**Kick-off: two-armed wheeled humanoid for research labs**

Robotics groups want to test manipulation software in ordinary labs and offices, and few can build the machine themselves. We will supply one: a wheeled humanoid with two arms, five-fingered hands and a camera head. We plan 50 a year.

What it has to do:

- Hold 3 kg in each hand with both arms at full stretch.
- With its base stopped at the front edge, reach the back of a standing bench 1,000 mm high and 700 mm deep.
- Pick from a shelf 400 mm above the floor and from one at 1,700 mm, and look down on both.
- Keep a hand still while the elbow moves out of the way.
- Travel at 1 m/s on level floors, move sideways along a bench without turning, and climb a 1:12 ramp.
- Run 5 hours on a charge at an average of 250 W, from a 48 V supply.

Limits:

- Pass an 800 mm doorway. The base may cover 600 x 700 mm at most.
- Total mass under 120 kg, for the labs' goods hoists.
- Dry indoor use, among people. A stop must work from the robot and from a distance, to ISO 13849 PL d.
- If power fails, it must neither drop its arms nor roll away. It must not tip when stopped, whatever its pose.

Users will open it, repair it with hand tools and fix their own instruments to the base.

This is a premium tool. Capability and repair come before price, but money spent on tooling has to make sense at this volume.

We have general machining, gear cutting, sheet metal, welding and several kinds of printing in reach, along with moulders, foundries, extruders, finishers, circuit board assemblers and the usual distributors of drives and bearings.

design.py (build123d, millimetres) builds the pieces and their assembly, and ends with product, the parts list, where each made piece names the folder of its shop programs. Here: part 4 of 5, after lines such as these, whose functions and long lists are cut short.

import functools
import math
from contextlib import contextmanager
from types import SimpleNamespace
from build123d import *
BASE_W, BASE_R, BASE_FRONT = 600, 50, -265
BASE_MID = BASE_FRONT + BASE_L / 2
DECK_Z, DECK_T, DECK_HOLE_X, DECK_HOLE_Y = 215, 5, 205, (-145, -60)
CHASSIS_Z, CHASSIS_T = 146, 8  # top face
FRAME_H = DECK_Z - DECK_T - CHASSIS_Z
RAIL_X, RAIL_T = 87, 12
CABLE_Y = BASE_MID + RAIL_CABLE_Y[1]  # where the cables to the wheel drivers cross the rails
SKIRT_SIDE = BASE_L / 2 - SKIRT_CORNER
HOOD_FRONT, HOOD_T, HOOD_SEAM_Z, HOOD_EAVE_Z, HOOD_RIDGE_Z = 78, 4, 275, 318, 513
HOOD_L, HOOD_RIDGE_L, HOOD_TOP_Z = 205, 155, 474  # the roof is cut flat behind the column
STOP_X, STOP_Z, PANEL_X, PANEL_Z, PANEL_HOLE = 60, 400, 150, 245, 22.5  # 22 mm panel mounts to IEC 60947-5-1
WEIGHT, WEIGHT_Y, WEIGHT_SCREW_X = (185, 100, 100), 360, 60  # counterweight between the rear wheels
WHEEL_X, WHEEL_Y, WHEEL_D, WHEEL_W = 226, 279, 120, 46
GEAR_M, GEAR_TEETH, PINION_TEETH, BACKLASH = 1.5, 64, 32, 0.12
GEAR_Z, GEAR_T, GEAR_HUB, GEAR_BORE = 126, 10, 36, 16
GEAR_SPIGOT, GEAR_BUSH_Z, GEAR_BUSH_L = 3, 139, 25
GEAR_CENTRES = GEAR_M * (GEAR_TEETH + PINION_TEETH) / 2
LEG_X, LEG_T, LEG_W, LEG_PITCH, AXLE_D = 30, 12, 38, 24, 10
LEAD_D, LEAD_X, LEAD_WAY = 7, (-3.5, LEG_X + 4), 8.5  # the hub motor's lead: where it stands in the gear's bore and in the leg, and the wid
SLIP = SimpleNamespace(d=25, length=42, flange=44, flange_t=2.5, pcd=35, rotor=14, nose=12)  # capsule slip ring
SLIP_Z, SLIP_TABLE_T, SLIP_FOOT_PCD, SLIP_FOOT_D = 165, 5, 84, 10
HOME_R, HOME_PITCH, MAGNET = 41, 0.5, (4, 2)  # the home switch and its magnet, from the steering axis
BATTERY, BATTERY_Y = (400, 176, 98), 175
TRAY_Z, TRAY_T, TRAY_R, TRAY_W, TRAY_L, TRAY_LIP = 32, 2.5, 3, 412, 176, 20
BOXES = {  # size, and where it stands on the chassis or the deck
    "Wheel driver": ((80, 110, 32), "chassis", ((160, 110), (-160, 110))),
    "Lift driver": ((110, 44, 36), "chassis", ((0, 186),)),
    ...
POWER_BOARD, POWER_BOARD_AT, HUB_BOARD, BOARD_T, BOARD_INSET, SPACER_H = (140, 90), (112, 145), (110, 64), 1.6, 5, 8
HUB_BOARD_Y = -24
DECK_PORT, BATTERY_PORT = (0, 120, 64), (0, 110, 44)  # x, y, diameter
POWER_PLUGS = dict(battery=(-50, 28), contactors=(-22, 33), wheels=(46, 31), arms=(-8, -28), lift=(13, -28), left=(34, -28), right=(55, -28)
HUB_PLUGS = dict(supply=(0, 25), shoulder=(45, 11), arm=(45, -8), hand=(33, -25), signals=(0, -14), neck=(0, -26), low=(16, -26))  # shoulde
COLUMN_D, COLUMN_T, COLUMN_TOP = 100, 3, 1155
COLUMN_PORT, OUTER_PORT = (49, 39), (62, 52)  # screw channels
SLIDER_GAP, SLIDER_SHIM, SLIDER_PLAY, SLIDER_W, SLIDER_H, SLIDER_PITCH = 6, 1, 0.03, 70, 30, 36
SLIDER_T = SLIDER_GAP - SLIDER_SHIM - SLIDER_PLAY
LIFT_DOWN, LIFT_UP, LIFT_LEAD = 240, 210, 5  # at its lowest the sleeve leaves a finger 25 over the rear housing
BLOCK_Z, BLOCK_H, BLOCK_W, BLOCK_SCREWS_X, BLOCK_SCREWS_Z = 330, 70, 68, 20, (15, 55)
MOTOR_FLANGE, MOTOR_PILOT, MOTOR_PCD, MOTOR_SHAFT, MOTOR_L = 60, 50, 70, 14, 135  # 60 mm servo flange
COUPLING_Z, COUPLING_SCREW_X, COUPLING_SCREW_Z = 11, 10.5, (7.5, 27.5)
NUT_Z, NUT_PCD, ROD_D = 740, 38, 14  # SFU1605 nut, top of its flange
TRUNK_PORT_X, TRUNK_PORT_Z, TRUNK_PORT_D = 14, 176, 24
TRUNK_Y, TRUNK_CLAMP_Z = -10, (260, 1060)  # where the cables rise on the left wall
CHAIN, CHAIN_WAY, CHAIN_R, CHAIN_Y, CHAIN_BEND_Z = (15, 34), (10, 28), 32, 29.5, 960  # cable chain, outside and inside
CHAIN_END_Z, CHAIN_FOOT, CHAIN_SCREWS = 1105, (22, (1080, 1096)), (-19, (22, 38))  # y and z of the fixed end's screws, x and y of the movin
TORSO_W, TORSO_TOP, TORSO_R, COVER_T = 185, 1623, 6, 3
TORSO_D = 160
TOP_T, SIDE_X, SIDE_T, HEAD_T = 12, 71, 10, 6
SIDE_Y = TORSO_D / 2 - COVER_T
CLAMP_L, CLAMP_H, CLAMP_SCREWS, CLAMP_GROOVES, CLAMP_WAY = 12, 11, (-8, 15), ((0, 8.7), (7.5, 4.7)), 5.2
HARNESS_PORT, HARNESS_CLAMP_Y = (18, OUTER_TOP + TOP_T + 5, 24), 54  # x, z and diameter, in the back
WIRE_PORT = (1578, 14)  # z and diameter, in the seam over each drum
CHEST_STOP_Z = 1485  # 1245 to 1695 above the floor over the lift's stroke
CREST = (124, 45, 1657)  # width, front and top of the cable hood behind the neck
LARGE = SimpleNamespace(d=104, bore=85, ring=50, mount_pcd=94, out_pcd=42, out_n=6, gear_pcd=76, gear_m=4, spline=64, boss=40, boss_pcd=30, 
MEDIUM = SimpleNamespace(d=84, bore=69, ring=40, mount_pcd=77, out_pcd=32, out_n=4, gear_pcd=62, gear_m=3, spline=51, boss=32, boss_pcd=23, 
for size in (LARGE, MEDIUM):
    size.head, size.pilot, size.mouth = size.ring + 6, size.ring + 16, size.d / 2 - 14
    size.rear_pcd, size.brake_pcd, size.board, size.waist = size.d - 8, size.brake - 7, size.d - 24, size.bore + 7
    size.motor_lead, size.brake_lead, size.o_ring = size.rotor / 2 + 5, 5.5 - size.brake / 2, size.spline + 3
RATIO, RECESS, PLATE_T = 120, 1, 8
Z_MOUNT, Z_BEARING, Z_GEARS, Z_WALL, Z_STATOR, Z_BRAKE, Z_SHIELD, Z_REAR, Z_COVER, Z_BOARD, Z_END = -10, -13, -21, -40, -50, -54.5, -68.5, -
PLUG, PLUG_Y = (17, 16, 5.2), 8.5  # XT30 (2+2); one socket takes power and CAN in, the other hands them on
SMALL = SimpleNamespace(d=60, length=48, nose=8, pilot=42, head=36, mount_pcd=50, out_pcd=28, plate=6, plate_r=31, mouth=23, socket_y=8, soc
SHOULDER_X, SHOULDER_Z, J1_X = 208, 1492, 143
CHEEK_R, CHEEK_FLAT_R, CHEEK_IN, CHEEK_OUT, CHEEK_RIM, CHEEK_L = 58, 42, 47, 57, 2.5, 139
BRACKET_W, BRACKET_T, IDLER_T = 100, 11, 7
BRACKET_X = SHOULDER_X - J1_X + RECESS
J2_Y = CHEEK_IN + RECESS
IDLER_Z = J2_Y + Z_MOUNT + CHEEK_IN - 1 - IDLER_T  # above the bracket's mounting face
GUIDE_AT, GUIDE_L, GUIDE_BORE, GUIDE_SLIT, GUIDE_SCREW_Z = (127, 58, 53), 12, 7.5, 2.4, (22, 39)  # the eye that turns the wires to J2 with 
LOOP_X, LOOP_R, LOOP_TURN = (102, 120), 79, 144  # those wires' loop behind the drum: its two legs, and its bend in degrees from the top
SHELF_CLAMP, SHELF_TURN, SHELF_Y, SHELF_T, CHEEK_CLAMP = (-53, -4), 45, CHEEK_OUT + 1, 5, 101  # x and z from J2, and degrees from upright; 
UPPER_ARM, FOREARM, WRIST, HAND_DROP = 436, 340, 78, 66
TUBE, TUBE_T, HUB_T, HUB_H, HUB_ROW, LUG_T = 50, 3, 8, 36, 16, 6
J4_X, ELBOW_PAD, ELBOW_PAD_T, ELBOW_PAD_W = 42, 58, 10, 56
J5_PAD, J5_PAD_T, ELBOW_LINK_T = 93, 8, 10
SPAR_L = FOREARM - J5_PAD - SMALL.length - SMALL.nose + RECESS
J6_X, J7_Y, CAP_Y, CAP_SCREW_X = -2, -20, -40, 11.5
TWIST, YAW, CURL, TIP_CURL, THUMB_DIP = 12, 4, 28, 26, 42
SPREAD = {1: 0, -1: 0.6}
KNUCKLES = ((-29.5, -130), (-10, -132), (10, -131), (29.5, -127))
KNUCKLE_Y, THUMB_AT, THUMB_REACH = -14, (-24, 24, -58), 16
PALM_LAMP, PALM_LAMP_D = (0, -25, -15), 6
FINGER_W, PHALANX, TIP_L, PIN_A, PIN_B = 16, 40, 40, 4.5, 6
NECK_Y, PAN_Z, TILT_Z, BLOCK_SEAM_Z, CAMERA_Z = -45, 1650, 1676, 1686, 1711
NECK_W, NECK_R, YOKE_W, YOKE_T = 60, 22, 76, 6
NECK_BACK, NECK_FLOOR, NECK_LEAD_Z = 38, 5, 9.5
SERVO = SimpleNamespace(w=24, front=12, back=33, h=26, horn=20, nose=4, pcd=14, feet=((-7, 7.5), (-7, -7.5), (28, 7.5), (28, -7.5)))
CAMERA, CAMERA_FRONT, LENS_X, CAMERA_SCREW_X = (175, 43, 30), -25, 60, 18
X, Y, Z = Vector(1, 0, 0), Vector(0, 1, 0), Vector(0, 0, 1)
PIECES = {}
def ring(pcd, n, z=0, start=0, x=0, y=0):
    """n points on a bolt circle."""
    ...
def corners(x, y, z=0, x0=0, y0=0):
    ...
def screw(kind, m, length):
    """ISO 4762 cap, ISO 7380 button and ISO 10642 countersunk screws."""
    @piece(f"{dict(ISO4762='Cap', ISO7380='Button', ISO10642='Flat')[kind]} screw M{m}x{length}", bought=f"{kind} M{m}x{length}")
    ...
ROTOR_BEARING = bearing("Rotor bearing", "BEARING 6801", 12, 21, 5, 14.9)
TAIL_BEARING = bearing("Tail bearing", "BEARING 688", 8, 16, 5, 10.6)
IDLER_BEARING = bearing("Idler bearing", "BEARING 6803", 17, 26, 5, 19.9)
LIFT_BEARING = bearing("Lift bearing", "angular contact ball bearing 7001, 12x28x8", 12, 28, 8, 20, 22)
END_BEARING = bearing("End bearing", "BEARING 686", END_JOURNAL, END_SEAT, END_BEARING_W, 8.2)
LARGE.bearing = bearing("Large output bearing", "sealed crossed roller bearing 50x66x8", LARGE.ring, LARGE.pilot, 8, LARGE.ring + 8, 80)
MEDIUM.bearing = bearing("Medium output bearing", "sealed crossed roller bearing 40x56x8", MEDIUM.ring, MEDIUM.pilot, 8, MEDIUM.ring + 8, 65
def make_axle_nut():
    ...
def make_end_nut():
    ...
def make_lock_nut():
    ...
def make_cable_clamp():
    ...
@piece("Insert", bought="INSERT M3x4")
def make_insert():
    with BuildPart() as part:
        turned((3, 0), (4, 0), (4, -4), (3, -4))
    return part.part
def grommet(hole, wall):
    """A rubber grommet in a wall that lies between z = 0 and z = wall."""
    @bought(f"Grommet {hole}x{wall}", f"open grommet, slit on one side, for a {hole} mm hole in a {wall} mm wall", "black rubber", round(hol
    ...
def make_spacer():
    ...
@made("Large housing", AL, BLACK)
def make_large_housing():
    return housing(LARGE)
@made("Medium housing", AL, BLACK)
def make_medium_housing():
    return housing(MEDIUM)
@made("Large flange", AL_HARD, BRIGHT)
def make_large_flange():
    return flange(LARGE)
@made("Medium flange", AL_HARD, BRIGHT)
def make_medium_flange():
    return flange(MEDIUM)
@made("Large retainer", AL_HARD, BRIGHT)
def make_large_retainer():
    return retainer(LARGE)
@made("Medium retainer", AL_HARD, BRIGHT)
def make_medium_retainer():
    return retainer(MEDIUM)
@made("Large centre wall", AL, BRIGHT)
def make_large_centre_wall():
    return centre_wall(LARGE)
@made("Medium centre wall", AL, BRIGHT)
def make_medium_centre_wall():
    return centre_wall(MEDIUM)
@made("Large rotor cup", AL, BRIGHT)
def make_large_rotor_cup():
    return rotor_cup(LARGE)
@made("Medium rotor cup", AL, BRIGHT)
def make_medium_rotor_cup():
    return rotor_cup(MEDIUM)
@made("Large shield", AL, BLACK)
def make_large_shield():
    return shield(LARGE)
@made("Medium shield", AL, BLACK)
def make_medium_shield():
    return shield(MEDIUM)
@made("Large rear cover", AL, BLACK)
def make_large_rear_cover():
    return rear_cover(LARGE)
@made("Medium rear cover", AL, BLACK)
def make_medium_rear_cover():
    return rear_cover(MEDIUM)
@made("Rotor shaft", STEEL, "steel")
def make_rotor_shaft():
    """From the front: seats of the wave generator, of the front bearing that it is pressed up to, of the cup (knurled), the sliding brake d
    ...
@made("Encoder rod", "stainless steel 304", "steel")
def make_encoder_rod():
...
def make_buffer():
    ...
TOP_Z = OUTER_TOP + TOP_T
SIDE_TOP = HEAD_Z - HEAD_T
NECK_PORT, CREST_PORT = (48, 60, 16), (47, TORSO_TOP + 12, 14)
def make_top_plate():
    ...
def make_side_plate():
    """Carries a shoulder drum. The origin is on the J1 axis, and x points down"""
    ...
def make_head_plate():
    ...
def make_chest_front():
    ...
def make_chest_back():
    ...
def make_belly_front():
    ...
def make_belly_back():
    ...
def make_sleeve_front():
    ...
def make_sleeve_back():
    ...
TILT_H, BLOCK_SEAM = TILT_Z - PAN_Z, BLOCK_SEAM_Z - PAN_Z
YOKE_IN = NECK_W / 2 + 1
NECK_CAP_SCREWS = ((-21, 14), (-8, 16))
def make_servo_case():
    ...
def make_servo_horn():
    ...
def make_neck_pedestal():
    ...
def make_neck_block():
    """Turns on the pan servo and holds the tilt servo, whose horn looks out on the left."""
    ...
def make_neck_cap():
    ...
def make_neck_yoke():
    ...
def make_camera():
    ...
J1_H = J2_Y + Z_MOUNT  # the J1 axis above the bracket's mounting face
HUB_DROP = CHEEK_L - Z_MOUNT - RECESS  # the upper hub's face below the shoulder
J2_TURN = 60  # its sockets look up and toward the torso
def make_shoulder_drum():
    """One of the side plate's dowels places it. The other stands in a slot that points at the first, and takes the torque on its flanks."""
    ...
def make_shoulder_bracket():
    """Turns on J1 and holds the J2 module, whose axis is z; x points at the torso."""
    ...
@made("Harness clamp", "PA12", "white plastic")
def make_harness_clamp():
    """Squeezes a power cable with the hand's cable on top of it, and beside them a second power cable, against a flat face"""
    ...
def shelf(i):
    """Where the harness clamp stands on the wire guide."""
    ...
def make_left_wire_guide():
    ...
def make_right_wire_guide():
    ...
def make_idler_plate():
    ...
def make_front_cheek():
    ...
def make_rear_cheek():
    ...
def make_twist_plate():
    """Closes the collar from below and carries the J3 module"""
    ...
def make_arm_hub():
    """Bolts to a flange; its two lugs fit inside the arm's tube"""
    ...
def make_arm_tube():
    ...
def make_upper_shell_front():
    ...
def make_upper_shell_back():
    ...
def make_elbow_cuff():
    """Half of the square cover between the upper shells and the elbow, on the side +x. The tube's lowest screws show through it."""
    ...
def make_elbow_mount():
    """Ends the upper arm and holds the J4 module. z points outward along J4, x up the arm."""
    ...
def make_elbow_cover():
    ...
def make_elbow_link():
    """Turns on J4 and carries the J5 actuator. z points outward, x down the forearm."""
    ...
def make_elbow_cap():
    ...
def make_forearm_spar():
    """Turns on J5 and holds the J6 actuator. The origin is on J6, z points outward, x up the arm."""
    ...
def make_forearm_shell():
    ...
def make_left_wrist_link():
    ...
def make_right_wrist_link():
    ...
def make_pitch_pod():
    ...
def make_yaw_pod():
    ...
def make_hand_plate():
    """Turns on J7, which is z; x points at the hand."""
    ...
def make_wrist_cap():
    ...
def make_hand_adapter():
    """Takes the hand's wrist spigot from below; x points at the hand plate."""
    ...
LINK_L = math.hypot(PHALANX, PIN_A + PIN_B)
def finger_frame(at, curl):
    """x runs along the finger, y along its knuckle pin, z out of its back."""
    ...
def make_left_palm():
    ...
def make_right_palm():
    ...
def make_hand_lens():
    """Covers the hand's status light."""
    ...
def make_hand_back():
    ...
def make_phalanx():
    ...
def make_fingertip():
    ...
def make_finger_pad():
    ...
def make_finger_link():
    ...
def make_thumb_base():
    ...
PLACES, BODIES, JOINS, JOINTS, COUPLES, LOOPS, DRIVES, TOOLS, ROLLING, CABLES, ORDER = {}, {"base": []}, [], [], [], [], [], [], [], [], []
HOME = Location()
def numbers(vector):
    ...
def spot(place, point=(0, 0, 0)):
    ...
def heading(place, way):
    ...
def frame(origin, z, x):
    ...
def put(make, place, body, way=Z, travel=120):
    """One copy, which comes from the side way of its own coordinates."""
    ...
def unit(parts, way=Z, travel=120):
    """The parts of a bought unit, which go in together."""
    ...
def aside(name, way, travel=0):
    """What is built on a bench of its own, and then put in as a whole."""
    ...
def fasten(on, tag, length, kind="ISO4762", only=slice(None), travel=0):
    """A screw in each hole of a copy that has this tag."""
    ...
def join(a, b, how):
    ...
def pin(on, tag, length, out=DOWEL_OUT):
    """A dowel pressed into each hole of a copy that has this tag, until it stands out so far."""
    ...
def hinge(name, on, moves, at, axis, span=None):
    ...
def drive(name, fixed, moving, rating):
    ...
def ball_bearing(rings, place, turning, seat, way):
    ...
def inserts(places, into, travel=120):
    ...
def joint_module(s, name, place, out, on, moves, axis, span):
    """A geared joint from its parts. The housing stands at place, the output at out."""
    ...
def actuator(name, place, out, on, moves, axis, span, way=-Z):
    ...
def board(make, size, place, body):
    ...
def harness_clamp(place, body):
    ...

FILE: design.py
def wheel_module(chassis, k, x, y, way):
    name = f"{('front', 'rear')[k // 2]} {('left', 'right')[k % 2]}"
    fork, pinion_body, wheel_body = f"{name} fork", f"{name} pinion", f"{name} wheel"
    inward = -math.copysign(1, x)
    crown = frame((x, y, GEAR_Z), Z, -inward * X)
    _, outer = unit([(make_slewing_ring_inner, Pos(x, y, CHASSIS_Z), fork), (make_slewing_ring_outer, Pos(x, y, CHASSIS_Z), "base")])
    fasten(outer, "ring", 16)
    with aside(fork, -Z, 120):
        gear = put(make_steering_gear, crown, fork)
        join(put(make_home_magnet, crown * Pos(-HOME_R, 0, GEAR_T - MAGNET[1]), fork), gear, "glue")
        bush = put(make_gear_bush, Pos(x, y, GEAR_BUSH_Z), fork)
        join(bush, gear, "press")
        for i in (1, -1):
            put(make_fork_leg, frame((x + i * LEG_X, y, WHEEL_D / 2), i * X, Z), fork, -X)
        fasten(gear, "leg", 20)
    fasten(gear, "ring", 25)
    fasten(put(make_lead_guard, crown, fork, -Z), "guard", 8, "ISO7380")
    table = frame((x, y, SLIP_Z), Z, -inward * X)
    with aside(f"{name} slip ring", Z, 40):
        mount = put(make_slip_ring_mount, table, "base")
        inserts([table * Pos(hole.at) for hole in mount.make.holes if hole.tag == "insert"], mount)
        brushes, rings = unit([(make_slip_ring_case, table, "base"), (make_slip_ring_rotor, table, fork)])
        fasten(brushes, "flange", 6)
    join(rings, bush, "press")
    fasten(mount, "foot", 25)
    switch = put(make_home_switch, Pos(x + inward * HOME_R, y, CHASSIS_UNDER), "base", travel=20)
    put(make_switch_nut, switch.place * Pos(0, 0, CHASSIS_T), "base", travel=20)
    hub = frame((x, y, WHEEL_D / 2), X, Z)
    axle, wheel = unit([(make_hub_motor_axle, hub, fork), (make_hub_motor_wheel, hub, wheel_body)], -X)
    for i in (1, -1):
        put(make_axle_nut, frame((x + i * AXLE_END, y, WHEEL_D / 2), i * X, Z), fork, travel=16)
    motor = frame((x, y + way * GEAR_CENTRES, CHASSIS_UNDER), -Z, way * Y)
    in_mesh = Rot(0, 0, 180 / PINION_TEETH)
    case, output = actuator(pinion_body, motor, motor * in_mesh.inverse(), "base", pinion_body, Z, None)
    fasten(chassis, "steering", 16, only=slice(4 * k, 4 * k + 4))
    pinion = put(make_steering_pinion, Pos(x, y + way * GEAR_CENTRES, GEAR_Z) * in_mesh, pinion_body, -Z, 130)
    fasten(pinion, "output", 16)
    hinge(f"{name} steer", "base", fork, (x, y, CHASSIS_Z), Z, [-180, 180])
    hinge(wheel_body, fork, wheel_body, hub.position, X)
    COUPLES.append({"follows": pinion_body, "drive": f"{name} steer", "ratio": -GEAR_TEETH / PINION_TEETH, "between": [pinion.name, gear.name]})
    drive(f"{name} steer", case, output, dict(rated=17, peak=50, speed=120, brake=True))
    drive(wheel_body, axle, wheel, dict(rated=5, peak=15, speed=1150, brake=True))
    ROLLING.append([wheel_body, wheel.name])


def base():
    chassis = put(make_chassis_plate, HOME, "base")
    pin(chassis, "dowel", 16, 16 - CHASSIS_T)
    for k, wheel in enumerate(WHEELS):
        wheel_module(chassis, k, *wheel)
    unit([(make_rail, Pos(i * RAIL_X, BASE_MID, CHASSIS_Z), "base") for i in (1, -1)])
    unit([(make_post, frame((x, y, CHASSIS_Z), Z, X * way), "base") for x, y, way in POSTS])
    fasten(chassis, "frame", 16)
    put(make_counterweight, Pos(0, WEIGHT_Y, CHASSIS_UNDER), "base", Y)
    fasten(chassis, "weight", 20)
    with aside("battery", [[0, 0, -25], [BASE_W, 0, 0]]):  # it drops and slides out sideways, with the robot on its wheels
        tray = put(make_battery_tray, Pos(0, BATTERY_Y, 0), "base")
        put(make_battery, Pos(0, BATTERY_Y, TRAY_Z + TRAY_T), "base")
        fasten(tray, "battery", 10, "ISO7380")
    fasten(tray, "tray", 10, "ISO7380")
    boxes("chassis", CHASSIS_Z)


def boxes(on, z):
    for name, (_, where, spots) in BOXES.items():
        for x, y in spots * (where == on):
            fasten(put(PIECES[name], Pos(x, y, z), "base"), "ears", 8)


def column():
    turning, top = "lift screw", Pos(0, 0, BLOCK_TOP)
    with aside("column", Z, 100):
        inner = put(make_inner_column, HOME, "base")
        with aside("lift drive", Z, 1000):
            seat = put(make_bearing_block, Pos(0, 0, BLOCK_Z), "base")
            for z in (-16, -8):
                ball_bearing(LIFT_BEARING, top * Pos(0, 0, z), turning, seat, Z)
            fasten(put(make_bearing_cap, top, "base"), "cap", 12)
            spindle, nut = unit([(make_ball_screw, top, turning), (make_ball_nut, Pos(0, 0, NUT_Z), "torso")])
            put(make_lock_nut, top * Pos(0, 0, -16), turning, -Z)
            coupling = put(make_coupling, Pos(0, 0, BLOCK_Z + COUPLING_Z), turning, -Z)
            motor, shaft = unit([(make_lift_motor, Pos(0, 0, BLOCK_Z), "base"), (make_lift_motor_shaft, Pos(0, 0, BLOCK_Z), turning)], -Z)
            fasten(motor, "motor", 16)
            fasten(coupling, "clamp", 10, travel=60)
            washer = put(make_end_washer, top * Pos(0, 0, SCREW_TOP), turning)
            put(make_end_nut, washer.place * Pos(0, 0, 4), turning, travel=20)
            unit([(make_push_rod, Pos(*p), "torso") for p in ring(NUT_PCD, 2, NUT_Z)], travel=150)
            fasten(nut, "rod", 20)
            race, _ = unit([(END_BEARING[0], Pos(0, 0, END_BEARING_Z), turning), (END_BEARING[1], Pos(0, 0, END_BEARING_Z), "base")])
            put(make_end_support, Pos(0, 0, SUPPORT_Z), "base", travel=20)
        fasten(inner, "block", 12, "ISO7380")
        fasten(inner, "support", 12, "ISO7380")
        for z, way in zip(TRUNK_CLAMP_Z, (-Y, Y)):
            join(put(make_cable_clamp, frame((CX - COLUMN_T, TRUNK_Y, z), -X, -Y), "base", way, 140), inner, "glue")
        unit([(make_chain_foot, HOME, "base"), (make_cable_chain, HOME, "torso")], travel=260)
        fasten(inner, "chain", 12, "ISO7380")
        unit([(grommet(TRUNK_PORT_D, COLUMN_T), frame((i * TRUNK_PORT_X, CY - COLUMN_T, TRUNK_PORT_Z), Y, X), "base") for i in (1, -1)], travel=10)
        foot = put(make_column_foot, HOME, "base", -Z)
        fasten(foot, "column", 30)
    fasten(foot, "chassis", 20)
    for way, out in FACES:
        shim = put(make_slider_shim, frame(way * out + Z * UPPER_SLIDER_Z, way, Z.cross(way)), "base")
        fasten(put(make_upper_slider, shim.place * Pos(0, 0, SLIDER_SHIM), "base"), "slider", 6, "ISO7380")
    buffers = unit([(make_buffer, Pos(*p), "base") for p in corners(*COLUMN_PORT, COLUMN_TOP)])
    outer = put(make_outer_column, HOME, "torso", travel=700)
    for k, (way, out) in enumerate(FACES, 1):
        place = frame(way * (out + SLIDER_PLAY) + Z * LOWER_SLIDER_Z, way, Z.cross(way))
        with aside(f"lower slider {k}", -Z, 50):
            pad = put(make_lower_slider, place, "torso")
            inserts([place * Pos(hole.at) for hole in pad.make.holes], pad)
            put(make_slider_shim, place * Pos(0, 0, SLIDER_T), "torso")
    fasten(outer, "slider", 8, "ISO7380")
    lid = put(make_top_plate, HOME, "torso")
    fasten(lid, "column", 30)
    fasten(lid, "rod", 20)
    fasten(lid, "chain", 16)
    pin(lid, "dowel", 20, SIDE_T - 1)
    for j, make in ((-1, make_sleeve_front), (1, make_sleeve_back)):
        fasten(put(make, HOME, "torso", j * Y), "cover", 12)
    board(make_hub_board, HUB_BOARD, Pos(0, HUB_BOARD_Y, TOP_Z), "torso")
    for i in (1, -1):
        harness_clamp(frame((i * HARNESS_PORT[0], HARNESS_CLAMP_Y, TOP_Z), Z, i * X), "torso")
    for held in (shaft, spindle):
        join(coupling, held, "clamp")
    join(race, spindle, "press")
    JOINTS.append({"name": "lift", "type": "slide", "on": "base", "moves": "torso", "at": [0, 0, NUT_Z], "axis": [0, 0, 1], "range": [-LIFT_DOWN, LIFT_UP],
                   "after": {"left J4": 90, "right J4": 90}})
    hinge(turning, "base", turning, top.position, Z)
    COUPLES.append({"follows": turning, "drive": "lift", "ratio": -360 / LIFT_LEAD, "between": [spindle.name, nut.name], "unit": True})
    drive("lift", motor, shaft, dict(rated=1400, peak=2000, speed=120, brake=True))
    return [{"joint": "lift", "at": -LIFT_DOWN, "between": [lid.name, buffers[0].name]}, {"joint": "lift", "at": LIFT_UP, "between": [nut.name, washer.name]}]


def finger(name, on, root, parts, span):
    """Two phalanges and the link that curls the second with the first. root is the frame of the knuckle."""
    tip = root * Pos(PHALANX, 0, 0) * Rot(0, TIP_CURL, 0)
    link = root * Pos(0, 0, -PIN_A) * Rot(0, -math.degrees(math.atan2(PIN_A + PIN_B, PHALANX)), 0)
    axis = heading(root, Y)
    parts.extend([(make_phalanx, root, name), (make_fingertip, tip, f"{name} tip"), (make_finger_pad, tip, f"{name} tip"), (make_finger_link, link, f"{name} link")])
    hinge(name, on, name, root.position, axis, span)
    hinge(f"{name} tip", name, f"{name} tip", tip.position, axis)
    hinge(f"{name} link", on, f"{name} link", link.position, axis)
    LOOPS.append({"between": [f"{name} link", f"{name} tip"], "at": numbers(spot(link, (LINK_L, 0, 0))), "axis": numbers(axis)})


def hand(i, side, place):
    body, swing = f"{side} hand", f"{side} thumb swing"
    thumb = place * Pos(i * THUMB_AT[0], *THUMB_AT[1:])
    parts = [(make_left_palm if i > 0 else make_right_palm, place, body), (make_hand_back, place, body), (make_thumb_base, thumb, swing)]
    hinge(swing, body, swing, thumb.position, heading(place, i * Z), [-5, 70])
    for digit, (x, z) in zip(FINGERS, KNUCKLES):
        finger(f"{side} {digit}", body, place * finger_frame((i * x, KNUCKLE_Y, z), CURL), parts, [-CURL, 85 - CURL])
    finger(f"{side} thumb", swing, thumb * finger_frame((0, THUMB_REACH, 0), 90 - THUMB_DIP), parts, [-25, 15])
    *copies, _ = unit([*parts, (make_hand_lens, place * frame(PALM_LAMP, -Y, X), body)], -Z)
    drive(swing, copies[0], copies[2], dict(rated=0.6, peak=0.9, speed=100))
    for phalanx in copies[3::4]:
        drive(phalanx.body, copies[2 if "thumb" in phalanx.body else 0], phalanx, dict(rated=0.7, peak=1, speed=120))
    TOOLS.append({"on": copies[0].name, "at": numbers(spot(place, (0, 20, -90))), "payload_kg": 3})


FINGERS = ("index", "middle", "ring", "little")
SHOULDER = Pos(SHOULDER_X, 0, SHOULDER_Z)
J2_PLUG = (-X).rotate(Axis.Y, J2_TURN)


def arm_frames(i):
    """Frames down the arm in its pose, as for the left side: x outward, z up the arm."""
    rolled = SHOULDER * Rot(0, -SPREAD[i], 0)
    twisted = rolled * Rot(0, 0, TWIST)
    bend = twisted * Pos(0, 0, -UPPER_ARM)
    pitch = bend * Pos(0, 0, -FOREARM)
    yaw = pitch * Pos(0, 0, -WRIST)
    yawed = yaw * Rot(0, -YAW, 0)
    return rolled, twisted, bend, pitch, yaw, yawed, yawed * Pos(0, 0, -HAND_DROP)


def arm_bodies(side):
    return [f"{side} {name}" for name in ("shoulder", "teardrop", "upper arm", "elbow", "forearm", "wrist", "hand")]


def sided(i, v):
    return Vector(i * v.X, v.Y, v.Z)

def arm(i, side):
    """The arm on the side i. Places are given as for the left one, in the frames above."""
    def at(where, z, x, origin=(0, 0, 0)):
        return frame(sided(i, spot(where, origin)), sided(i, heading(where, z)), sided(i, heading(where, x)))

    def way(where, v):
        return sided(i, heading(where, v))

    def about(where, v):
        return way(where, v) * i

    shoulder, fork, upper, elbow, forearm, wrist, hand_body = arm_bodies(side)
    rolled, twisted, bend, pitch, yaw, yawed, wrist_face = arm_frames(i)
    j1, j2, j3, j4, j5, j6, j7 = (f"{side} J{k}" for k in range(1, 8))

    with aside(f"{side} drum", i * X, 120):
        side_plate = put(make_side_plate, at(HOME, X, -Z, (SIDE_X, 0, SHOULDER_Z)), "torso")
        pin(side_plate, "dowel", 16)
        drum = put(make_shoulder_drum, at(HOME, X, -Z, (SIDE_X + SIDE_T, 0, SHOULDER_Z)), "torso")
        fasten(side_plate, "drum", 20)
        with aside(f"{j1} module", -i * X, 120):
            place = at(HOME, X, Z, (J1_X, 0, SHOULDER_Z))
            joint_module(LARGE, j1, place, place, "torso", shoulder, -X, [-170, 170])
        fasten(drum, "module", 12)
    fasten(side_plate, "top", 20)

    bracket = put(make_shoulder_bracket, at(SHOULDER, -Y, -X, (0, J1_H, 0)), shoulder, -X)
    fasten(bracket, "output", 20)
    with aside(f"{j2} module", -Y, 150):
        place, out = at(SHOULDER, Y, J2_PLUG, (0, J2_Y, 0)), at(rolled, Y, X, (0, J2_Y, 0))
        joint_module(LARGE, j2, place, out, shoulder, fork, -i * Y, [-10 - SPREAD[i], 170 - SPREAD[i]])
    fasten(bracket, "module", 12)
    rear = put(make_rear_cheek, at(rolled, Y, -Z), fork)
    fasten(rear, "output", 12)
    with aside(f"{side} idler", -Y, 120):  # the cheek is pressed in on the bench, where an anvil backs the inner ring through the plate's bore
        idler = put(make_idler_plate, bracket.place * Pos(0, 0, IDLER_Z), shoulder)
        idling = ball_bearing(IDLER_BEARING, idler.place * Pos(0, 0, IDLER_T - 5), fork, idler, Z)
        join(idling, put(make_front_cheek, at(rolled, -Y, -Z), fork), "press")
    fasten(idler, "bracket", 12)
    fasten(rear, "collar", 35)
    guide = put(make_left_wire_guide if i > 0 else make_right_wire_guide, Pos(i * (SHOULDER_X - BRACKET_X), 0, SHOULDER_Z), shoulder, Y)
    fasten(guide, "guide", 20)
    inserts([guide.place * shelf(i).location * Pos(u, 0, 0) for u in CLAMP_SCREWS], guide)
    harness_clamp(guide.place * shelf(i).location, shoulder)
    harness_clamp(at(rolled, Y, -X, (0, CHEEK_OUT, -CHEEK_CLAMP)), fork)

    with aside(f"{side} twist", way(rolled, -Z), 120):
        with aside(f"{j3} module", way(rolled, Z), 100):
            origin = (0, 0, Z_MOUNT - CHEEK_L)
            joint_module(MEDIUM, j3, at(rolled, -Z, -X, origin), at(twisted, -Z, -X, origin), fork, upper, about(rolled, Z), [-150 - TWIST, 150 - TWIST])
        twist = put(make_twist_plate, at(rolled, -Z, -X, (0, 0, -CHEEK_L)), fork)
        fasten(twist, "module", 12)
        pin(twist, "dowel", 16, 16 - PLATE_T)
    fasten(twist, "collar", 16)
    fasten(put(make_arm_hub, at(twisted, -Z, -Y, (0, 0, -HUB_DROP)), upper), "output", 16, travel=60)

    with aside(upper, way(rolled, -Z), 60):
        mount = put(make_elbow_mount, at(bend, X, Z), upper)
        pin(mount, "dowel", 16)
        fasten(put(make_arm_hub, at(bend, Z, -Y, (0, 0, ELBOW_PAD)), upper), "output", 16)
        tube = put(make_arm_tube, at(twisted, -Z, -Y, (0, 0, -HUB_DROP - HUB_T)), upper, -Z)
        fasten(tube, "lower", 10, "ISO7380")
        with aside(f"{j4} module", way(bend, -X), 120):
            place = at(bend, X, Z, (J4_X, 0, 0))
            joint_module(MEDIUM, j4, place, place, upper, elbow, about(bend, -X), [0, 140])
        fasten(mount, "module", 12)
        fasten(put(make_elbow_cover, mount.place, upper, -Z), "tab", 12)
    fasten(tube, "upper", 10, "ISO7380")

    with aside(elbow, way(bend, X), 120):
        link = put(make_elbow_link, at(bend, X, -Z), elbow)
        place = at(pitch, -Z, Y, (0, 0, SPAR_L - RECESS))
        drive(j5, *actuator(j5, place, place, elbow, forearm, about(rolled, Z), [-150, 150], Z), SMALL.rating)
        fasten(link, "actuator", 16)
    fasten(link, "output", 12)
    spar = put(make_forearm_spar, at(pitch, X, Z), forearm, -X)
    fasten(spar, "output", 16, travel=250)

    place = at(pitch, -X, Z, (J6_X, 0, 0))
    drive(j6, *actuator(j6, place, place, forearm, wrist, about(pitch, -X), [-90, 90]), SMALL.rating)
    fasten(spar, "actuator", 12)
    fasten(put(make_pitch_pod, place, forearm, -Z), "pod", 10)
    knee = put(make_left_wrist_link if i > 0 else make_right_wrist_link, at(pitch, Z, i * X), wrist, -i * X)
    fasten(knee, "output", 16)
    place, out = at(yaw, -Y, Z, (0, J7_Y, 0)), at(yawed, -Y, -Z, (0, J7_Y, 0))
    drive(j7, *actuator(j7, place, out, wrist, hand_body, about(pitch, -Y), [-80 - YAW, 80 - YAW]), SMALL.rating)
    JOINTS[-1]["after"] = {j2: 15}
    fasten(knee, "actuator", 12)
    fasten(put(make_yaw_pod, place, wrist, -Z), "pod", 10)
    hand_plate = put(make_hand_plate, out, hand_body)
    fasten(hand_plate, "output", 16)
    adapter = put(make_hand_adapter, at(wrist_face, Z, -Y), hand_body, -Z)
    fasten(hand_plate, "adapter", 16, "ISO7380")
    fasten(put(make_wrist_cap, out, hand_body), "cap", 16)
    hand(i, side, at(wrist_face, Z, i * X))
    fasten(adapter, "hand", 12)

    for flank in (X, -X):
        fasten(put(make_elbow_cuff, at(twisted, Z, flank), upper, X, 40), "cuff", 8)
    for make, front in ((make_upper_shell_front, -Y), (make_upper_shell_back, Y)):
        half = put(make, at(twisted, Z, front), upper, X)
        fasten(half, "top", 16)
        fasten(half, "low", 8)
        fasten(put(make_forearm_shell, at(pitch, Z, front), forearm, X), "spar", 12)
    fasten(put(make_elbow_cap, link.place, elbow), "cap", 12)


def head():
    pan, tilt = frame((0, NECK_Y, PAN_Z), Z, Y), frame((YOKE_IN, NECK_Y, TILT_Z), X, Y)
    neck, hinged = Pos(0, NECK_Y, PAN_Z), Pos(0, NECK_Y, TILT_Z)
    rating = dict(rated=0.7, peak=2, speed=90)
    with aside("head plate", Z, 60):
        top = put(make_head_plate, HOME, "torso")
        drive("pan", *unit([(make_servo_case, pan, "torso"), (make_servo_horn, pan, "neck")]), rating)
        fasten(top, "servo", 10)
        put(grommet(NECK_PORT[2], HEAD_T), Pos(*NECK_PORT[:2], SIDE_TOP), "torso", travel=12)
    fasten(top, "side", 12)
    fasten(put(make_neck_pedestal, Pos(0, NECK_Y, 0), "torso"), "foot", 12)
    tower = put(make_neck_block, neck, "neck")
    inserts([neck * Pos(x, y, BLOCK_SEAM) for x, y in NECK_CAP_SCREWS], tower)
    pivot = frame((-NECK_W / 2, NECK_Y, TILT_Z), -X, Y)
    inserts([pivot], tower, 20)
    fasten(tower, "horn", 8)
    drive("tilt", *unit([(make_servo_case, tilt, "neck"), (make_servo_horn, tilt, "camera")], Y), rating)
    fasten(tower, "servo", 8)
    fasten(put(make_neck_cap, neck, "neck"), "cap", 6)
    with aside("camera", Z, 80):
        yoke = put(make_neck_yoke, hinged, "camera")
        put(make_camera, Pos(0, NECK_Y + CAMERA_FRONT, CAMERA_Z), "camera")
        fasten(yoke, "camera", 10)
    fasten(yoke, "horn", 8)
    put(make_spacer, pivot, "neck", travel=20)
    put(screw("ISO7380", 3, 12), pivot * Pos(0, 0, SPACER_H), "neck", travel=20)
    hinge("pan", "torso", "neck", pan.position, Z, [-80, 80])
    hinge("tilt", "neck", "camera", tilt.position, X, [-30, 70])


def panel_mount(make, origin, way, wall=HOOD_T, body="base"):
    put(make, frame(origin, way, X), body)
    put(make_panel_nut, frame(Vector(origin) - way * wall, -way, X), body, travel=40)


def covers():
    for make, way in ((make_rear_deck, Y), (make_front_deck, -Y)):
        fasten(put(make, HOME, "base", way, 400), "deck", 10)
    put(grommet(DECK_PORT[2], DECK_T), Pos(*DECK_PORT[:2], DECK_UNDER), "base", travel=12)
    boxes("deck", DECK_Z)
    board(make_power_board, POWER_BOARD, Pos(*POWER_BOARD_AT, DECK_Z), "base")
    for j, make_belly, make_chest in ((-1, make_belly_front, make_chest_front), (1, make_belly_back, make_chest_back)):
        fasten(put(make_belly, HOME, "torso", j * Y), "cover", 12)
        with aside(f"chest {j}", j * Y, 120):
            cover = put(make_chest, HOME, "torso")
            if j > 0:
                panel_mount(make_stop_button, (0, TORSO_D / 2, CHEST_STOP_Z), Y, COVER_T, "torso")
        fasten(cover, "cover", 12)
        fasten(cover, "top", 12)
    put(grommet(CREST_PORT[2], COVER_T), frame((CREST_PORT[0], CREST[1] + COVER_T, CREST_PORT[1]), -Y, X), "torso", travel=10)
    for i in (1, -1):
        put(grommet(HARNESS_PORT[2], COVER_T), frame((i * HARNESS_PORT[0], SIDE_Y, HARNESS_PORT[1]), Y, X), "torso", travel=10)
        put(grommet(WIRE_PORT[1], COVER_T), frame((i * (TORSO_W / 2 - COVER_T), 0, WIRE_PORT[0]), i * X, Y), "torso", travel=10)
    for i, make_band, make_roof, make_unit in ((1, make_left_hood_band, make_left_hood_roof, make_isolator), (-1, make_right_hood_band, make_right_hood_roof, make_charge_socket)):
        with aside(f"band {i}", Z, 150):
            put(make_band, HOME, "base")
            panel_mount(make_unit, (i * PANEL_X, HOOD_FRONT + HOOD_L, PANEL_Z), Y)
        with aside(f"roof {i}", Y + Z, 200):
            roof = put(make_roof, HOME, "base")
            if i > 0:
                panel_mount(make_stop_button, STOP_AT, HOOD_BACK.z_dir)
                panel_mount(make_reset_button, RESET_AT, HOOD_BACK.z_dir)
        fasten(roof, "hood", 70)
    for turn in (0, 180):
        place = Pos(0, BASE_MID, 0) * Rot(0, 0, turn)
        for make, way in ((make_left_skirt_corner, X - Y), (make_right_skirt_corner, -X - Y)):
            fasten(put(make, place, "base", way.normalized()), "skirt", 12)
        for j in (1, -1):
            fasten(put(make_skirt_side, place * Rot(0, 0, 90) * Pos(j * SKIRT_SIDE / 2, 0, 0), "base", -Y), "skirt", 12)

def placed(name):
    return [place * PIECES[name]() for place in PLACES[name]]


def facts(make):
    """A piece's entry in the product; a bought unit lists the threads that it brings."""
    threads = [{"male": False, "d": h.tap, "pitch": h.pitch, "from": numbers(h.at), "to": numbers(h.at + h.way * h.sized)} for h in make.holes if h.tap]
    return {**make.facts, "threads": make.facts.get("threads", []) + threads} if threads and "bought" in make.facts else make.facts


# ---------------------------------------------------------------- cables

DARK, RED, ORANGE, GREEN = "black rubber", "#c0281e plastic", "#e08a1e plastic", "#2f6b3a plastic"


def on(body, *points):
    return [(body, Vector(p)) for p in points]


def cable(d, finish, *runs, bend=3.5):
    """A cable through corners that are rounded to bend diameters, as far as the legs allow."""
    route = [corner for run in runs for corner in run]
    points = [p for _, p in route]
    ways = [(b - a).normalized() for a, b in zip(points, points[1:])]
    wants = [0, *(bend * d * math.tan(math.radians(a.get_angle(b)) / 2) for a, b in zip(ways, ways[1:])), 0]
    room = [min(1, 0.98 * (b - a).length / (u + v + 1e-9)) for a, b, u, v in zip(points, points[1:], wants, wants[1:])]
    through = [(route[0][0], points[0], ways[0])]
    for k in range(1, len(points) - 1):
        reach = wants[k] * min(room[k - 1], room[k])
        through += [(route[k][0], points[k] - ways[k - 1] * reach, ways[k - 1]), (route[k][0], points[k] + ways[k] * reach, ways[k])]
    through.append((route[-1][0], points[-1], ways[-1]))
    apart = [p for p, q in zip(through, through[1:]) if (p[1] - q[1]).length > 2 or p is through[0]] + through[-1:]
    CABLES.append({"d": d, "finish": finish, "through": [[body, numbers(p), numbers(way)] for body, p, way in apart]})


def terminal(name, dx=0, out=20, k=0):
    """From the face of a bought unit's terminal strip, straight out."""
    (_, d, h), where, spots = BOXES[name]
    x, y, z = spots[k][0] + dx, spots[k][1] - d / 2 - 5, {"deck": DECK_Z, "chassis": CHASSIS_Z}[where] + h / 2
    return on("base", (x, y, z), (x, y - out, z))


def stud(name, dx, top, k=0):
    """From the top of that strip, straight up."""
    x, y, z = terminal(name, dx, 0, k)[0][1] + Vector(0, 1.5, 6)
    return on("base", (x, y, z), (x, y, top))


def power_plug(name, top, dx=0):
    x, y = POWER_PLUGS[name][0] + POWER_BOARD_AT[0] + dx, POWER_PLUGS[name][1] + POWER_BOARD_AT[1]
    return on("base", (x, y, DECK_Z + SPACER_H + BOARD_T), (x, y, top))


def hub_plug(name, top, i=1, dx=0):
    x, y = i * HUB_PLUGS[name][0] + dx, HUB_PLUGS[name][1] + HUB_BOARD_Y
    return on("torso", (x, y, TOP_Z + SPACER_H + BOARD_T), (x, y, top))


def down_port(dx, dy, top, bottom):
    return on("base", *((DECK_PORT[0] + dx, DECK_PORT[1] + dy, z) for z in (top, bottom)))


def panel(x, dx, out, top):
    """From the back of the isolator or the charge socket, forward and up."""
    inside = HOOD_FRONT + HOOD_L - 34
    return on("base", (x + dx, inside, PANEL_Z), (x + dx, inside - out, PANEL_Z), (x + dx, inside - out, top))


def button(at, dx, out):
    return on("base", *(Vector(at) + X * dx - HOOD_BACK.z_dir * depth for depth in (34, 34 + out)))


def trunk(k, port_x, port_z, top):
    """The kth cable to the torso: into the column, up its left wall through the clamps, and through the cable chain."""
    wall, y = CX - COLUMN_T - 4.5, CHAIN_Y + (k - 2.5) * CHAIN_WAY[1] / 6
    rise, over, low = TRUNK_Y - (k - 2.5) * 5, CHAIN_END_Z + 17 + 5 * k, CHAIN_BEND_Z - CHAIN_R
    bend = [(CHAIN_R * math.cos(a), y, CHAIN_BEND_Z - CHAIN_R * math.sin(a)) for a in (math.radians(15 * n) for n in range(1, 12, 2))]
    return (on("base", (port_x, CY + 20, port_z), (port_x, rise, port_z), (wall, rise, port_z), (wall, rise, over), (CHAIN_R, y, over), (CHAIN_R, y, CHAIN_BEND_Z + 10))
            + on("torso", *bend, (-CHAIN_R, y, CHAIN_BEND_Z + 10), (-CHAIN_R, y, top)))


def supply_cables():
    socket = lambda dx, top: on("base", *((dx, BATTERY_PORT[1], z) for z in (TRAY_Z + TRAY_T + BATTERY[2] + 10, top)))
    cable(6, RED, socket(-8, 300), stud("Main fuse", 12, 300)[::-1])
    cable(6, RED, stud("Main fuse", -9, 325), panel(PANEL_X, -4, 22, 325)[::-1])
    cable(6, RED, panel(PANEL_X, 4, 34, 305), power_plug("battery", 305, 3.6)[::-1])
    cable(6, DARK, socket(8, 292), power_plug("battery", 292, -3.6)[::-1])
    cable(3, RED, stud("Main fuse", -15, 296), stud("Charge fuse", 6, 296)[::-1])
    cable(3, RED, stud("Charge fuse", -6, 302), panel(-PANEL_X, 3, 11, 302)[::-1])
    cable(3, DARK, socket(0, 312), panel(-PANEL_X, -3, 11, 312)[::-1])
    cable(5, RED, power_plug("contactors", 280, -3.6), stud("Contactor", -8, 280)[::-1])
    cable(5, RED, stud("Contactor", 8, 268), stud("Contactor", -8, 268, 1)[::-1])
    cable(5, RED, stud("Contactor", 8, 275, 1), power_plug("contactors", 275, 3.6)[::-1])
    cable(5, RED, terminal("Contactor", 11, 16), on("base", (23, 216, 282)), stud("Contactor", 8, 282, 2)[::-1], bend=3)
    cable(5, RED, stud("Contactor", -8, 274, 2), on("base", (40, 156, 266), (136, 156, 260)), power_plug("wheels", 260)[::-1])
    cable(2, RED, power_plug("precharge", 246), stud("Precharge relay", -7, 246)[::-1])
    cable(2, RED, stud("Precharge relay", -3.5, 250), stud("Precharge resistor", 12, 250)[::-1])
    cable(2, RED, stud("Precharge resistor", -12, 238), terminal("Contactor", -8, 14, 1)[::-1])
    cable(6, DARK, power_plug("lift", 304), down_port(13, 17, 304, 164), terminal("Lift driver", 13)[:1])
    cable(4, DARK, power_plug("converter", 250), on("base", (14, 124, 250)), down_port(-3, 20, 250, 200), stud("Converter 12", -3, 200)[::-1])
    cable(6, DARK, stud("Lift driver", 6, 194), stud("Converter 24", 10, 194)[::-1])
    cable(5, DARK, stud("Converter 12", -12, 200), down_port(-11, 19, 322, 200)[::-1], stud("Computer", 27, 322)[::-1])
    cable(6, DARK, terminal("Lift driver", 30, 20), on("base", (68, 139, 164), (68, 80, 172), (68, -134, 196)), stud("Brake chopper", 25, 196)[::-1])
    cable(7, DARK, terminal("Lift driver", 22, 40), on("base", (TRUNK_PORT_X, 78, 171), (TRUNK_PORT_X, 40, 171), (0, 0, 171), (0, 0, BLOCK_Z - MOTOR_L)))
    cable(3, DARK, stud("Computer", 35, 296), down_port(-21, 13, 296, 164), terminal("Lift driver", -21)[:1])


def stop_cables():
    face, top = (functools.partial(end, "Safety controller") for end in (terminal, stud))
    cable(4, DARK, power_plug("stop", 296), on("base", (130, 148, 296), (178, 140, 296)), face(-10.5, 24)[::-1])
    cable(4, DARK, face(-3.5, 44), on("base", (202.5, 104, 312), (-110, 92, 345)), stud("Computer", -32, 345)[::-1])
    cable(3, DARK, face(7, 59.5), stud("Tilt sensor", 6, 260)[:1])
    cable(4, DARK, top(-5, 322), on("base", (90, 160, 370)), button(STOP_AT, 4, 30)[::-1])
    cable(4, DARK, button(STOP_AT, -4, 30), on("base", (-120, 196, 350)), stud("Radio stop", 6, 318)[::-1])
    cable(3, DARK, top(0, 312), on("base", (190, 200, 320), (140, 200, 340)), button(RESET_AT, 0, 30)[::-1])
    # One loom runs along the switchgear, with a coil pair and a mirror pair for each unit.
    cable(4, ORANGE, top(-11, 284), on("base", (166, 167.5, 284)), stud("Precharge relay", 6.5, 272)[::-1])
    cable(4, ORANGE, stud("Precharge relay", 1.5, 260), on("base", (112, 204, 260)), terminal("Contactor", 4, 26, 1)[::-1])
    cable(3, ORANGE, terminal("Contactor", -2, 13, 1), on("base", (78, 219, 262), (10, 219, 262)), terminal("Contactor", 0, 13)[::-1])
    cable(3, ORANGE, terminal("Contactor", -8, 12), on("base", (-28, 220, 238), (-28, 160, 238)), terminal("Contactor", -4, 13, 2)[::-1])
    for k, i in enumerate((1, -1)):  # the wheels' encoder lines
        rail = on("base", *((i * x, CABLE_Y - 7, CHASSIS_Z + FRAME_H / 2 - 4) for x in (60, 113)), (i * 113, 84, 186), (i * 140, 70, 188))
        cable(3, DARK, top(5 + 5 * k, 300 + 6 * k), on("base", (170, 150 + 5 * k, 326 + 4 * k)), down_port(i * 6, 2, 330 + 4 * k, 172), rail, stud("Wheel driver", 0, 188, k)[::-1])

def trunk_cables():
    """Stop circuit, 48 V and its return, buses, USB and 24 V."""
    z, stop_y = TRUNK_PORT_Z, TORSO_D / 2 - 34
    cable(4, DARK, stud("Radio stop", -6, 314), on("base", (-120, 150, 340)), down_port(21, -13, 340, z + 3), trunk(0, 20, z + 3, CHEST_STOP_Z), on("torso", (0, 17, CHEST_STOP_Z), (0, stop_y, CHEST_STOP_Z)))
    for k, colour, dx, port in ((1, RED, 3.6, (14, -19)), (2, DARK, -3.6, (8, -25))):
        cable(4.5, colour, power_plug("arms", 300 - 12 * k, dx), down_port(*port, 300 - 12 * k, z + 5), trunk(k, 21 - 5 * k, z + 5, 1484 + 12 * k), hub_plug("supply", 1484 + 12 * k, dx=dx)[::-1])
    cable(4.5, DARK, stud("Computer", -10, 325), down_port(-8, -25, 325, z), trunk(3, -8.5, z, 1520), hub_plug("signals", 1520)[::-1])
    rear, lens = NECK_Y + CAMERA_FRONT + CAMERA[1], CAMERA_Z + CAMERA[2] / 2
    cable(4.5, DARK, stud("Computer", 10, 305), on("base", (-70, 102, 305)), down_port(-17, -20, 305, z), trunk(4, -14, z, 1560),  # its loop behind the head is long enough for all of pan and tilt
          on("torso", (*NECK_PORT[:2], 1590), (*NECK_PORT[:2], CREST_PORT[1]), (CREST_PORT[0], 28, CREST_PORT[1]), (78, 8, 1664), (20, -2, 1694), (8, 34, 1690)),
          on("camera", (0, 72, 1690), (0, 72, lens), (0, rear - 6, lens)))
    cable(4, DARK, stud("Converter 24", -28, 192), on("base", (-28, 150, 192), (-30, 132, 168), (-30, 100, 168)), trunk(5, -19.5, z, 1500), on("torso", (-20, 44, 1530)), hub_plug("low", 1530)[::-1])
    cable(2.5, DARK, hub_plug("neck", 1570), on("torso", (23, NECK_Y + 17, 1590), (23, NECK_Y + 17, 1632), (SERVO.w / 2, NECK_Y + 17, 1632)))
    cable(2.5, DARK, on("torso", (SERVO.w / 2, NECK_Y + 24, 1641), (23, NECK_Y + 24, 1641), (23, NECK_Y + 75, 1641)),
          on("neck", (15, NECK_Y + 75, PAN_Z + NECK_LEAD_Z), (15, NECK_Y + 14, PAN_Z + NECK_LEAD_Z), (15, NECK_Y + 10, TILT_Z - SERVO.w / 2)))


def wheel_cables(i, side):
    k, rail_z = int(i < 0), CHASSIS_Z + FRAME_H / 2
    there = lambda *points: on("base", *((i * x, y, z) for x, y, z in points))
    face, top = (lambda dx, out: terminal("Wheel driver", i * dx, out, k)), (lambda dx, z: stud("Wheel driver", i * dx, z, k))
    cable(6, DARK, power_plug(side, 316 + 44 * k), down_port(i * 24, -4, 316 + 44 * k, rail_z + 4), there((60, CABLE_Y, rail_z + 4), (112, CABLE_Y, rail_z + 4), (120, 90, 200)), top(-24, 200)[::-1])
    cable(3, DARK, stud("Lift driver", i * 36, 186), there((60, CABLE_Y + 8, rail_z - 2), (74, CABLE_Y + 2, rail_z - 5), (106, CABLE_Y + 2, rail_z - 5), (106, 36, 162)), face(-25, 14)[::-1])
    for front, (_, y, way) in zip((True, False), WHEELS[::2]):
        x, fork = WHEEL_X, f"{'front' if front else 'rear'} {side} fork"
        socket_y, socket_z = y + way * (GEAR_CENTRES + SMALL.mouth), CHASSIS_Z + SMALL.length - SMALL.socket_z
        cable(6, DARK, face(-5, 14) if front else top(-11, 200) + there((160, 110, 200)), there(*((x - SMALL.socket_y, socket_y + reach * way, socket_z) for reach in (24, 0))))
        cable(3, DARK, face(-18, 20) if front else top(-17.5, 200), there(*((x - HOME_R, y, z) for z in (200, CHASSIS_UNDER + HOME_L))))
        # The hub motor's lead ends on each side of the slip ring.
        bore, leg, high = x + LEAD_X[0], x + LEAD_X[1], SLIP_Z + SLIP.length - 7
        cable(LEAD_D, DARK, top(24 if front else 12, high), there((x + 43, 16 if front else 120, high), (x + 43, y, high), (x + SLIP.d / 2, y, high)), bend=3)
        cable(LEAD_D, DARK, on(fork, *((i * u, y, z) for u, z in ((bore, SLIP_Z - SLIP.nose), (bore, GEAR_Z + 5.9), (leg, GEAR_Z + 2.1), (leg, WHEEL_D / 2 + 7)))), bend=3)


def arm_cables(i, side):
    """Two chains of 48 V and CAN, and the hand's own cable. J1 to J3 and J5 are crossed by rolling loops; J4, J6 and J7 are crossed on their axes.
    The harness is clamped on the top plate, on the wire guide and on the rear cheek, so that J1, J2 and J3 each keep their own slack and none pulls on a socket."""
    shoulder, fork, upper, elbow, forearm, wrist, hand_body = arm_bodies(side)
    rolled, twisted, bend, pitch, _, _, wrist_face = arm_frames(i)
    run = lambda body, where, *points: on(body, *(sided(i, spot(where, p)) for p in points))
    round_j1 = lambda x, r, back: Vector(x, 0, r).rotate(Axis.X, -back) + Z * SHOULDER_Z
    round_j5 = lambda j, turn, z: Vector(38 * j, 0, z).rotate(Axis.Z, j * turn)
    depth = Z_BOARD - BOARD_T - PLUG[2] / 2  # of a module's sockets
    j1_x, j1_z, j3_z, j4_x = J1_X + depth, SHOULDER_Z + LARGE.mouth, Z_MOUNT - CHEEK_L - depth, J4_X + depth
    j5_z, j6_x, apart = -J5_PAD - SMALL.socket_z, J6_X + SMALL.nose + SMALL.length - SMALL.socket_z, SMALL.socket_y
    j7_y, port_x, (eye_x, eye_y, eye_z) = J7_Y + j6_x - J6_X, HARNESS_PORT[0], GUIDE_AT
    cable(6, DARK, hub_plug("shoulder", 1460, i), run("torso", HOME, (20, -PLUG_Y, 1535), (20, -PLUG_Y, 1580), (j1_x, -PLUG_Y, 1580), (j1_x, -PLUG_Y, j1_z)))
    # The loop lies behind the drum, clear of the bracket, and its bend rolls half as far as J1 turns: from 59 to 229 degrees.
    for colour, k in ((RED, -2.3), (ORANGE, 0), (GREEN, 2.3)):  # 48 V, return and the CAN pair
        socket = Vector(0, J2_Y + depth, 0) + J2_PLUG.rotate(Axis.Y, -90) * (PLUG_Y + k)
        leg = lambda x, first, step, count: [round_j1(x, LOOP_R + 2 + k, first + step * n) for n in range(count)]
        cable(2.2, colour, run("torso", HOME, *((j1_x, PLUG_Y + k, z) for z in (j1_z, WIRE_PORT[0] + k)), *((x, 0, WIRE_PORT[0] + k) for x in (SIDE_X + SIDE_T, LOOP_X[0])), *leg(LOOP_X[0], LOOP_TURN, -20, 7)[::-1]),
              run(shoulder, HOME, *leg(LOOP_X[1], LOOP_TURN, -24, 4), *((x, eye_y + 0.7 * k, SHOULDER_Z + eye_z + 0.7 * k) for x in (eye_x - 9, eye_x + 22))),
              run(shoulder, SHOULDER, (-62 - k, 20, 64 + k), *(socket + J2_PLUG * r for r in (LARGE.mouth + 24, LARGE.mouth))), bend=4.5)
    # h is a cable's height in the clamps: the power cable lies on the face, the hand's cable on the power cable.
    on_shelf = lambda h, along: Vector(SHELF_CLAMP[0], SHELF_Y + SHELF_T + h, SHELF_CLAMP[1]) + Z.rotate(Axis.Y, SHELF_TURN) * along
    on_cheek = lambda h, along, x=0: (x, CHEEK_OUT + h, -CHEEK_CLAMP - along)
    to_arm = lambda h, k: (run("torso", HOME, (port_x, 24 - k, 1466 - 1.6 * k), (port_x, 24 - k, TOP_Z + h), (port_x, 112 - k, TOP_Z + h), (port_x + k, 104, 1255 + k), (76 - k, 104, 1255 + k), (76 - k, 104, 1386 + k))
                           + run(shoulder, HOME, (104, 80, 1404 + 1.2 * k), (141, SHELF_Y + SHELF_T + h, 1430 + 1.2 * k))
                           + run(shoulder, SHOULDER, on_shelf(h, -17), on_shelf(h, 50))
                           + run(fork, rolled, (4, SHELF_Y + SHELF_T + h, 4), on_cheek(h, -46, 1), on_cheek(h, -CLAMP_L)))
    down_arm = lambda k: run(upper, twisted, (-36, 68 + k, -300), (0, 84 + k, -300), (0, 84 + k, -213 + k), (0, 36 + k, -215 + 1.4 * k), (-32, 29 + 1.2 * k, -245))
    cable(5, DARK, hub_plug("arm", 1462, i), to_arm(2.4, 2.5),
          run(fork, rolled, on_cheek(4, 38), (-38, 54, -137), (-68, 22, -120), (-68, -PLUG_Y, -98), (-52, -PLUG_Y, j3_z), (-MEDIUM.mouth, -PLUG_Y, j3_z)))
    beside = -CLAMP_GROOVES[1][0]
    cable(5, DARK, run(fork, rolled, (-MEDIUM.mouth, PLUG_Y, j3_z), (-52, PLUG_Y, j3_z), (-59, 38, -78), (-48, 63, -71), on_cheek(2.4, -31, beside), on_cheek(2.4, 14, beside), (-14, 72, -142)), down_arm(-2.5),
          run(upper, twisted, (-34, 12, -300)), run(upper, bend, (j4_x, PLUG_Y, 90), (j4_x, PLUG_Y, MEDIUM.mouth)))
    cable(5, DARK, run(upper, bend, (j4_x, -PLUG_Y, MEDIUM.mouth), (j4_x, -PLUG_Y, 72), (-78, -PLUG_Y, 72), (-56, -3, 6)),
          run(elbow, bend, (-56, -3, -56), (-34, 36, -62), (-apart, 40, -64), (-apart, 40, j5_z), (-apart, SMALL.mouth, j5_z)))
    round_forearm = lambda j: (run(elbow, bend, round_j5(j, -15, -106)) + run(forearm, bend, round_j5(j, -15, -138), round_j5(j, 30, -138), round_j5(j, 72, -138), round_j5(j, 68, -170))
                               + run(forearm, pitch, (24 * j, 10, 130)))
    cable(5, DARK, run(elbow, bend, (apart, SMALL.mouth, j5_z), (apart, 47, j5_z), (37, 24, -106)), round_forearm(1),
          run(forearm, pitch, (11, 0, 72), (24, -2, 46), (j6_x, -apart, 46), (j6_x, -apart, SMALL.mouth)))
    cable(5, DARK, run(forearm, pitch, (j6_x, apart, SMALL.mouth), (j6_x, apart, 50), (18, 42, 47), (-22, 34, 44), (-22, 0, 8)),
          run(wrist, pitch, (-22, 6, -24), (-apart, j7_y, -28), (-apart, j7_y, SMALL.mouth - WRIST)))
    cable(4, DARK, hub_plug("hand", 1470, i), to_arm(6.7, -2.5), run(fork, rolled, on_cheek(6.7, 16), (-10, 76, -142)), down_arm(2.5), run(upper, twisted, (-30, 19, -300)),
          run(upper, bend, (-37, 16, 106), (-44, 14, 88), (-56, 3, 6)), run(elbow, bend, (-56, 3, -45), (-50, 26, -66), (-28, 41, -82), (-32, 24, -106)), round_forearm(-1),
          run(forearm, pitch, (-18, 0, 80), (-18, 0, 48), (-36, 0, 28), (-28, -2, 0)), run(wrist, pitch, (-30, 40, -28), (0, 48, -52), (0, 48, -WRIST)), run(hand_body, wrist_face, (0, 52, -8), (0, 24, -8)))


def harness():
    supply_cables()
    stop_cables()
    trunk_cables()
    for i, side in ((1, "left"), (-1, "right")):
        wheel_cables(i, side)
        arm_cables(i, side)


def both(**angles):
    return {f"{side} {joint.replace('_', ' ')}": angle for side in ("left", "right") for joint, angle in angles.items()}


def grip(angle):
    return both(**dict.fromkeys(FINGERS, angle), thumb=angle / 3)


def steer(angle):
    return {f"{end} {side} steer": angle for end in ("front", "rear") for side in ("left", "right")}


if __name__ == "__main__":
    base()
    stops = column()
    arm(1, "left")
    arm(-1, "right")
    head()
    covers()
    harness()

    assembly = Compound(children=[
        *placed("Rotor bearing inner"),  # Rotor bearing inner
        *placed("Rotor bearing outer"),  # Rotor bearing outer
        *placed("Tail bearing inner"),  # Tail bearing inner
        *placed("Tail bearing outer"),  # Tail bearing outer
        *placed("Idler bearing inner"),  # Idler bearing inner
        *placed("Idler bearing outer"),  # Idler bearing outer
        *placed("Lift bearing inner"),  # Lift bearing inner
        *placed("Lift bearing outer"),  # Lift bearing outer
        *placed("Large output bearing inner"),  # Large output bearing inner
        *placed("Large output bearing outer"),  # Large output bearing outer
        *placed("Medium output bearing inner"),  # Medium output bearing inner
        *placed("Medium output bearing outer"),  # Medium output bearing outer
        *placed("Axle nut"),  # Axle nut
        *placed("End nut"),  # End nut
        *placed("Lock nut"),  # Lock nut
        *placed("Cable clamp"),  # Cable clamp
        *placed("Insert"),  # Insert
        *placed("Spacer"),  # Spacer
        *placed("Large housing"),  # Large housing
        *placed("Medium housing"),  # Medium housing
        *placed("Large flange"),  # Large flange
        *placed("Medium flange"),  # Medium flange
        *placed("Large retainer"),  # Large retainer
        *placed("Medium retainer"),  # Medium retainer
        *placed("Large centre wall"),  # Large centre wall
        *placed("Medium centre wall"),  # Medium centre wall
        *placed("Large rotor cup"),  # Large rotor cup
        *placed("Medium rotor cup"),  # Medium rotor cup
        *placed("Large shield"),  # Large shield
        *placed("Medium shield"),  # Medium shield
        *placed("Large rear cover"),  # Large rear cover
        *placed("Medium rear cover"),  # Medium rear cover
        *placed("Rotor shaft"),  # Rotor shaft
        *placed("Encoder rod"),  # Encoder rod
        *placed("Encoder magnet"),  # Encoder magnet
        *placed("Encoder ring"),  # Encoder ring
        *placed("Lead bush"),  # Lead bush
        *placed("Drive plug"),  # Drive plug
        *placed("Large ring gear"),  # Large ring gear
        *placed("Large flexspline"),  # Large flexspline
        *placed("Large wave generator"),  # Large wave generator
        *placed("Large stator"),  # Large stator
        *placed("Large magnet ring"),  # Large magnet ring
        *placed("Large brake"),  # Large brake
        *placed("Large brake disc"),  # Large brake disc
        *placed("Large driver"),  # Large driver
        *placed("Medium ring gear"),  # Medium ring gear
        *placed("Medium flexspline"),  # Medium flexspline
        *placed("Medium wave generator"),  # Medium wave generator
        *placed("Medium stator"),  # Medium stator
        *placed("Medium magnet ring"),  # Medium magnet ring
        *placed("Medium brake"),  # Medium brake
        *placed("Medium brake disc"),  # Medium brake disc
        *placed("Medium driver"),  # Medium driver
        *placed("Actuator case"),  # Actuator case
        *placed("Actuator output"),  # Actuator output
        *placed("Chassis plate"),  # Chassis plate
        *placed("Counterweight"),  # Counterweight
        *placed("Rail"),  # Rail
        *placed("Post"),  # Post
        *placed("Front deck"),  # Front deck
        *placed("Rear deck"),  # Rear deck
        *placed("Left skirt corner"),  # Left skirt corner
        *placed("Right skirt corner"),  # Right skirt corner
        *placed("Skirt side"),  # Skirt side
        *placed("Left hood band"),  # Left hood band
        *placed("Right hood band"),  # Right hood band
        *placed("Left hood roof"),  # Left hood roof
        *placed("Right hood roof"),  # Right hood roof
        *placed("Slewing ring inner"),  # Slewing ring inner
        *placed("Slewing ring outer"),  # Slewing ring outer
        *placed("Steering gear"),  # Steering gear
        *placed("Gear bush"),  # Gear bush
        *placed("Slip ring case"),  # Slip ring case
        *placed("Slip ring rotor"),  # Slip ring rotor
        *placed("Slip ring mount"),  # Slip ring mount
        *placed("Steering pinion"),  # Steering pinion
        *placed("Fork leg"),  # Fork leg
        *placed("Lead guard"),  # Lead guard
        *placed("Home switch"),  # Home switch
        *placed("Switch nut"),  # Switch nut
        *placed("Home magnet"),  # Home magnet
        *placed("Hub motor axle"),  # Hub motor axle
        *placed("Hub motor wheel"),  # Hub motor wheel
        *placed("Battery tray"),  # Battery tray
        *placed("Battery"),  # Battery
        *placed("Wheel driver"),  # Wheel driver
        *placed("Lift driver"),  # Lift driver
        *placed("Converter 24"),  # Converter 24
        *placed("Converter 12"),  # Converter 12
        *placed("Brake chopper"),  # Brake chopper
        *placed("Computer"),  # Computer
        *placed("Contactor"),  # Contactor
        *placed("Precharge resistor"),  # Precharge resistor
        *placed("Precharge relay"),  # Precharge relay
        *placed("Safety controller"),  # Safety controller
        *placed("Tilt sensor"),  # Tilt sensor
        *placed("Radio stop"),  # Radio stop
        *placed("Main fuse"),  # Main fuse
        *placed("Charge fuse"),  # Charge fuse
        *placed("Stop button"),  # Stop button
        *placed("Reset button"),  # Reset button
        *placed("Isolator"),  # Isolator
        *placed("Charge socket"),  # Charge socket
        *placed("Panel nut"),  # Panel nut
        *placed("Power board"),  # Power board
        *placed("Hub board"),  # Hub board
        *placed("Column foot"),  # Column foot
        *placed("Inner column"),  # Inner column
        *placed("Outer column"),  # Outer column
        *placed("Upper slider"),  # Upper slider
        *placed("Lower slider"),  # Lower slider
        *placed("Slider shim"),  # Slider shim
        *placed("Cable chain"),  # Cable chain
        *placed("Chain foot"),  # Chain foot
        *placed("Bearing block"),  # Bearing block
        *placed("Bearing cap"),  # Bearing cap
        *placed("Lift motor"),  # Lift motor
        *placed("Lift motor shaft"),  # Lift motor shaft
        *placed("Coupling"),  # Coupling
        *placed("Ball screw"),  # Ball screw
        *placed("Ball nut"),  # Ball nut
        *placed("End washer"),  # End washer
        *placed("End bearing inner"),  # End bearing inner
        *placed("End bearing outer"),  # End bearing outer
        *placed("End support"),  # End support
        *placed("Push rod"),  # Push rod
        *placed("Buffer"),  # Buffer
        *placed("Top plate"),  # Top plate
        *placed("Side plate"),  # Side plate
        *placed("Head plate"),  # Head plate
        *placed("Chest front"),  # Chest front
        *placed("Chest back"),  # Chest back
        *placed("Belly front"),  # Belly front
        *placed("Belly back"),  # Belly back
        *placed("Sleeve front"),  # Sleeve front
        *placed("Sleeve back"),  # Sleeve back
        *placed("Servo case"),  # Servo case
        *placed("Servo horn"),  # Servo horn
        *placed("Neck pedestal"),  # Neck pedestal
        *placed("Neck block"),  # Neck block
        *placed("Neck cap"),  # Neck cap
        *placed("Neck yoke"),  # Neck yoke
        *placed("Camera"),  # Camera
        *placed("Shoulder drum"),  # Shoulder drum
        *placed("Shoulder bracket"),  # Shoulder bracket
        *placed("Harness clamp"),  # Harness clamp
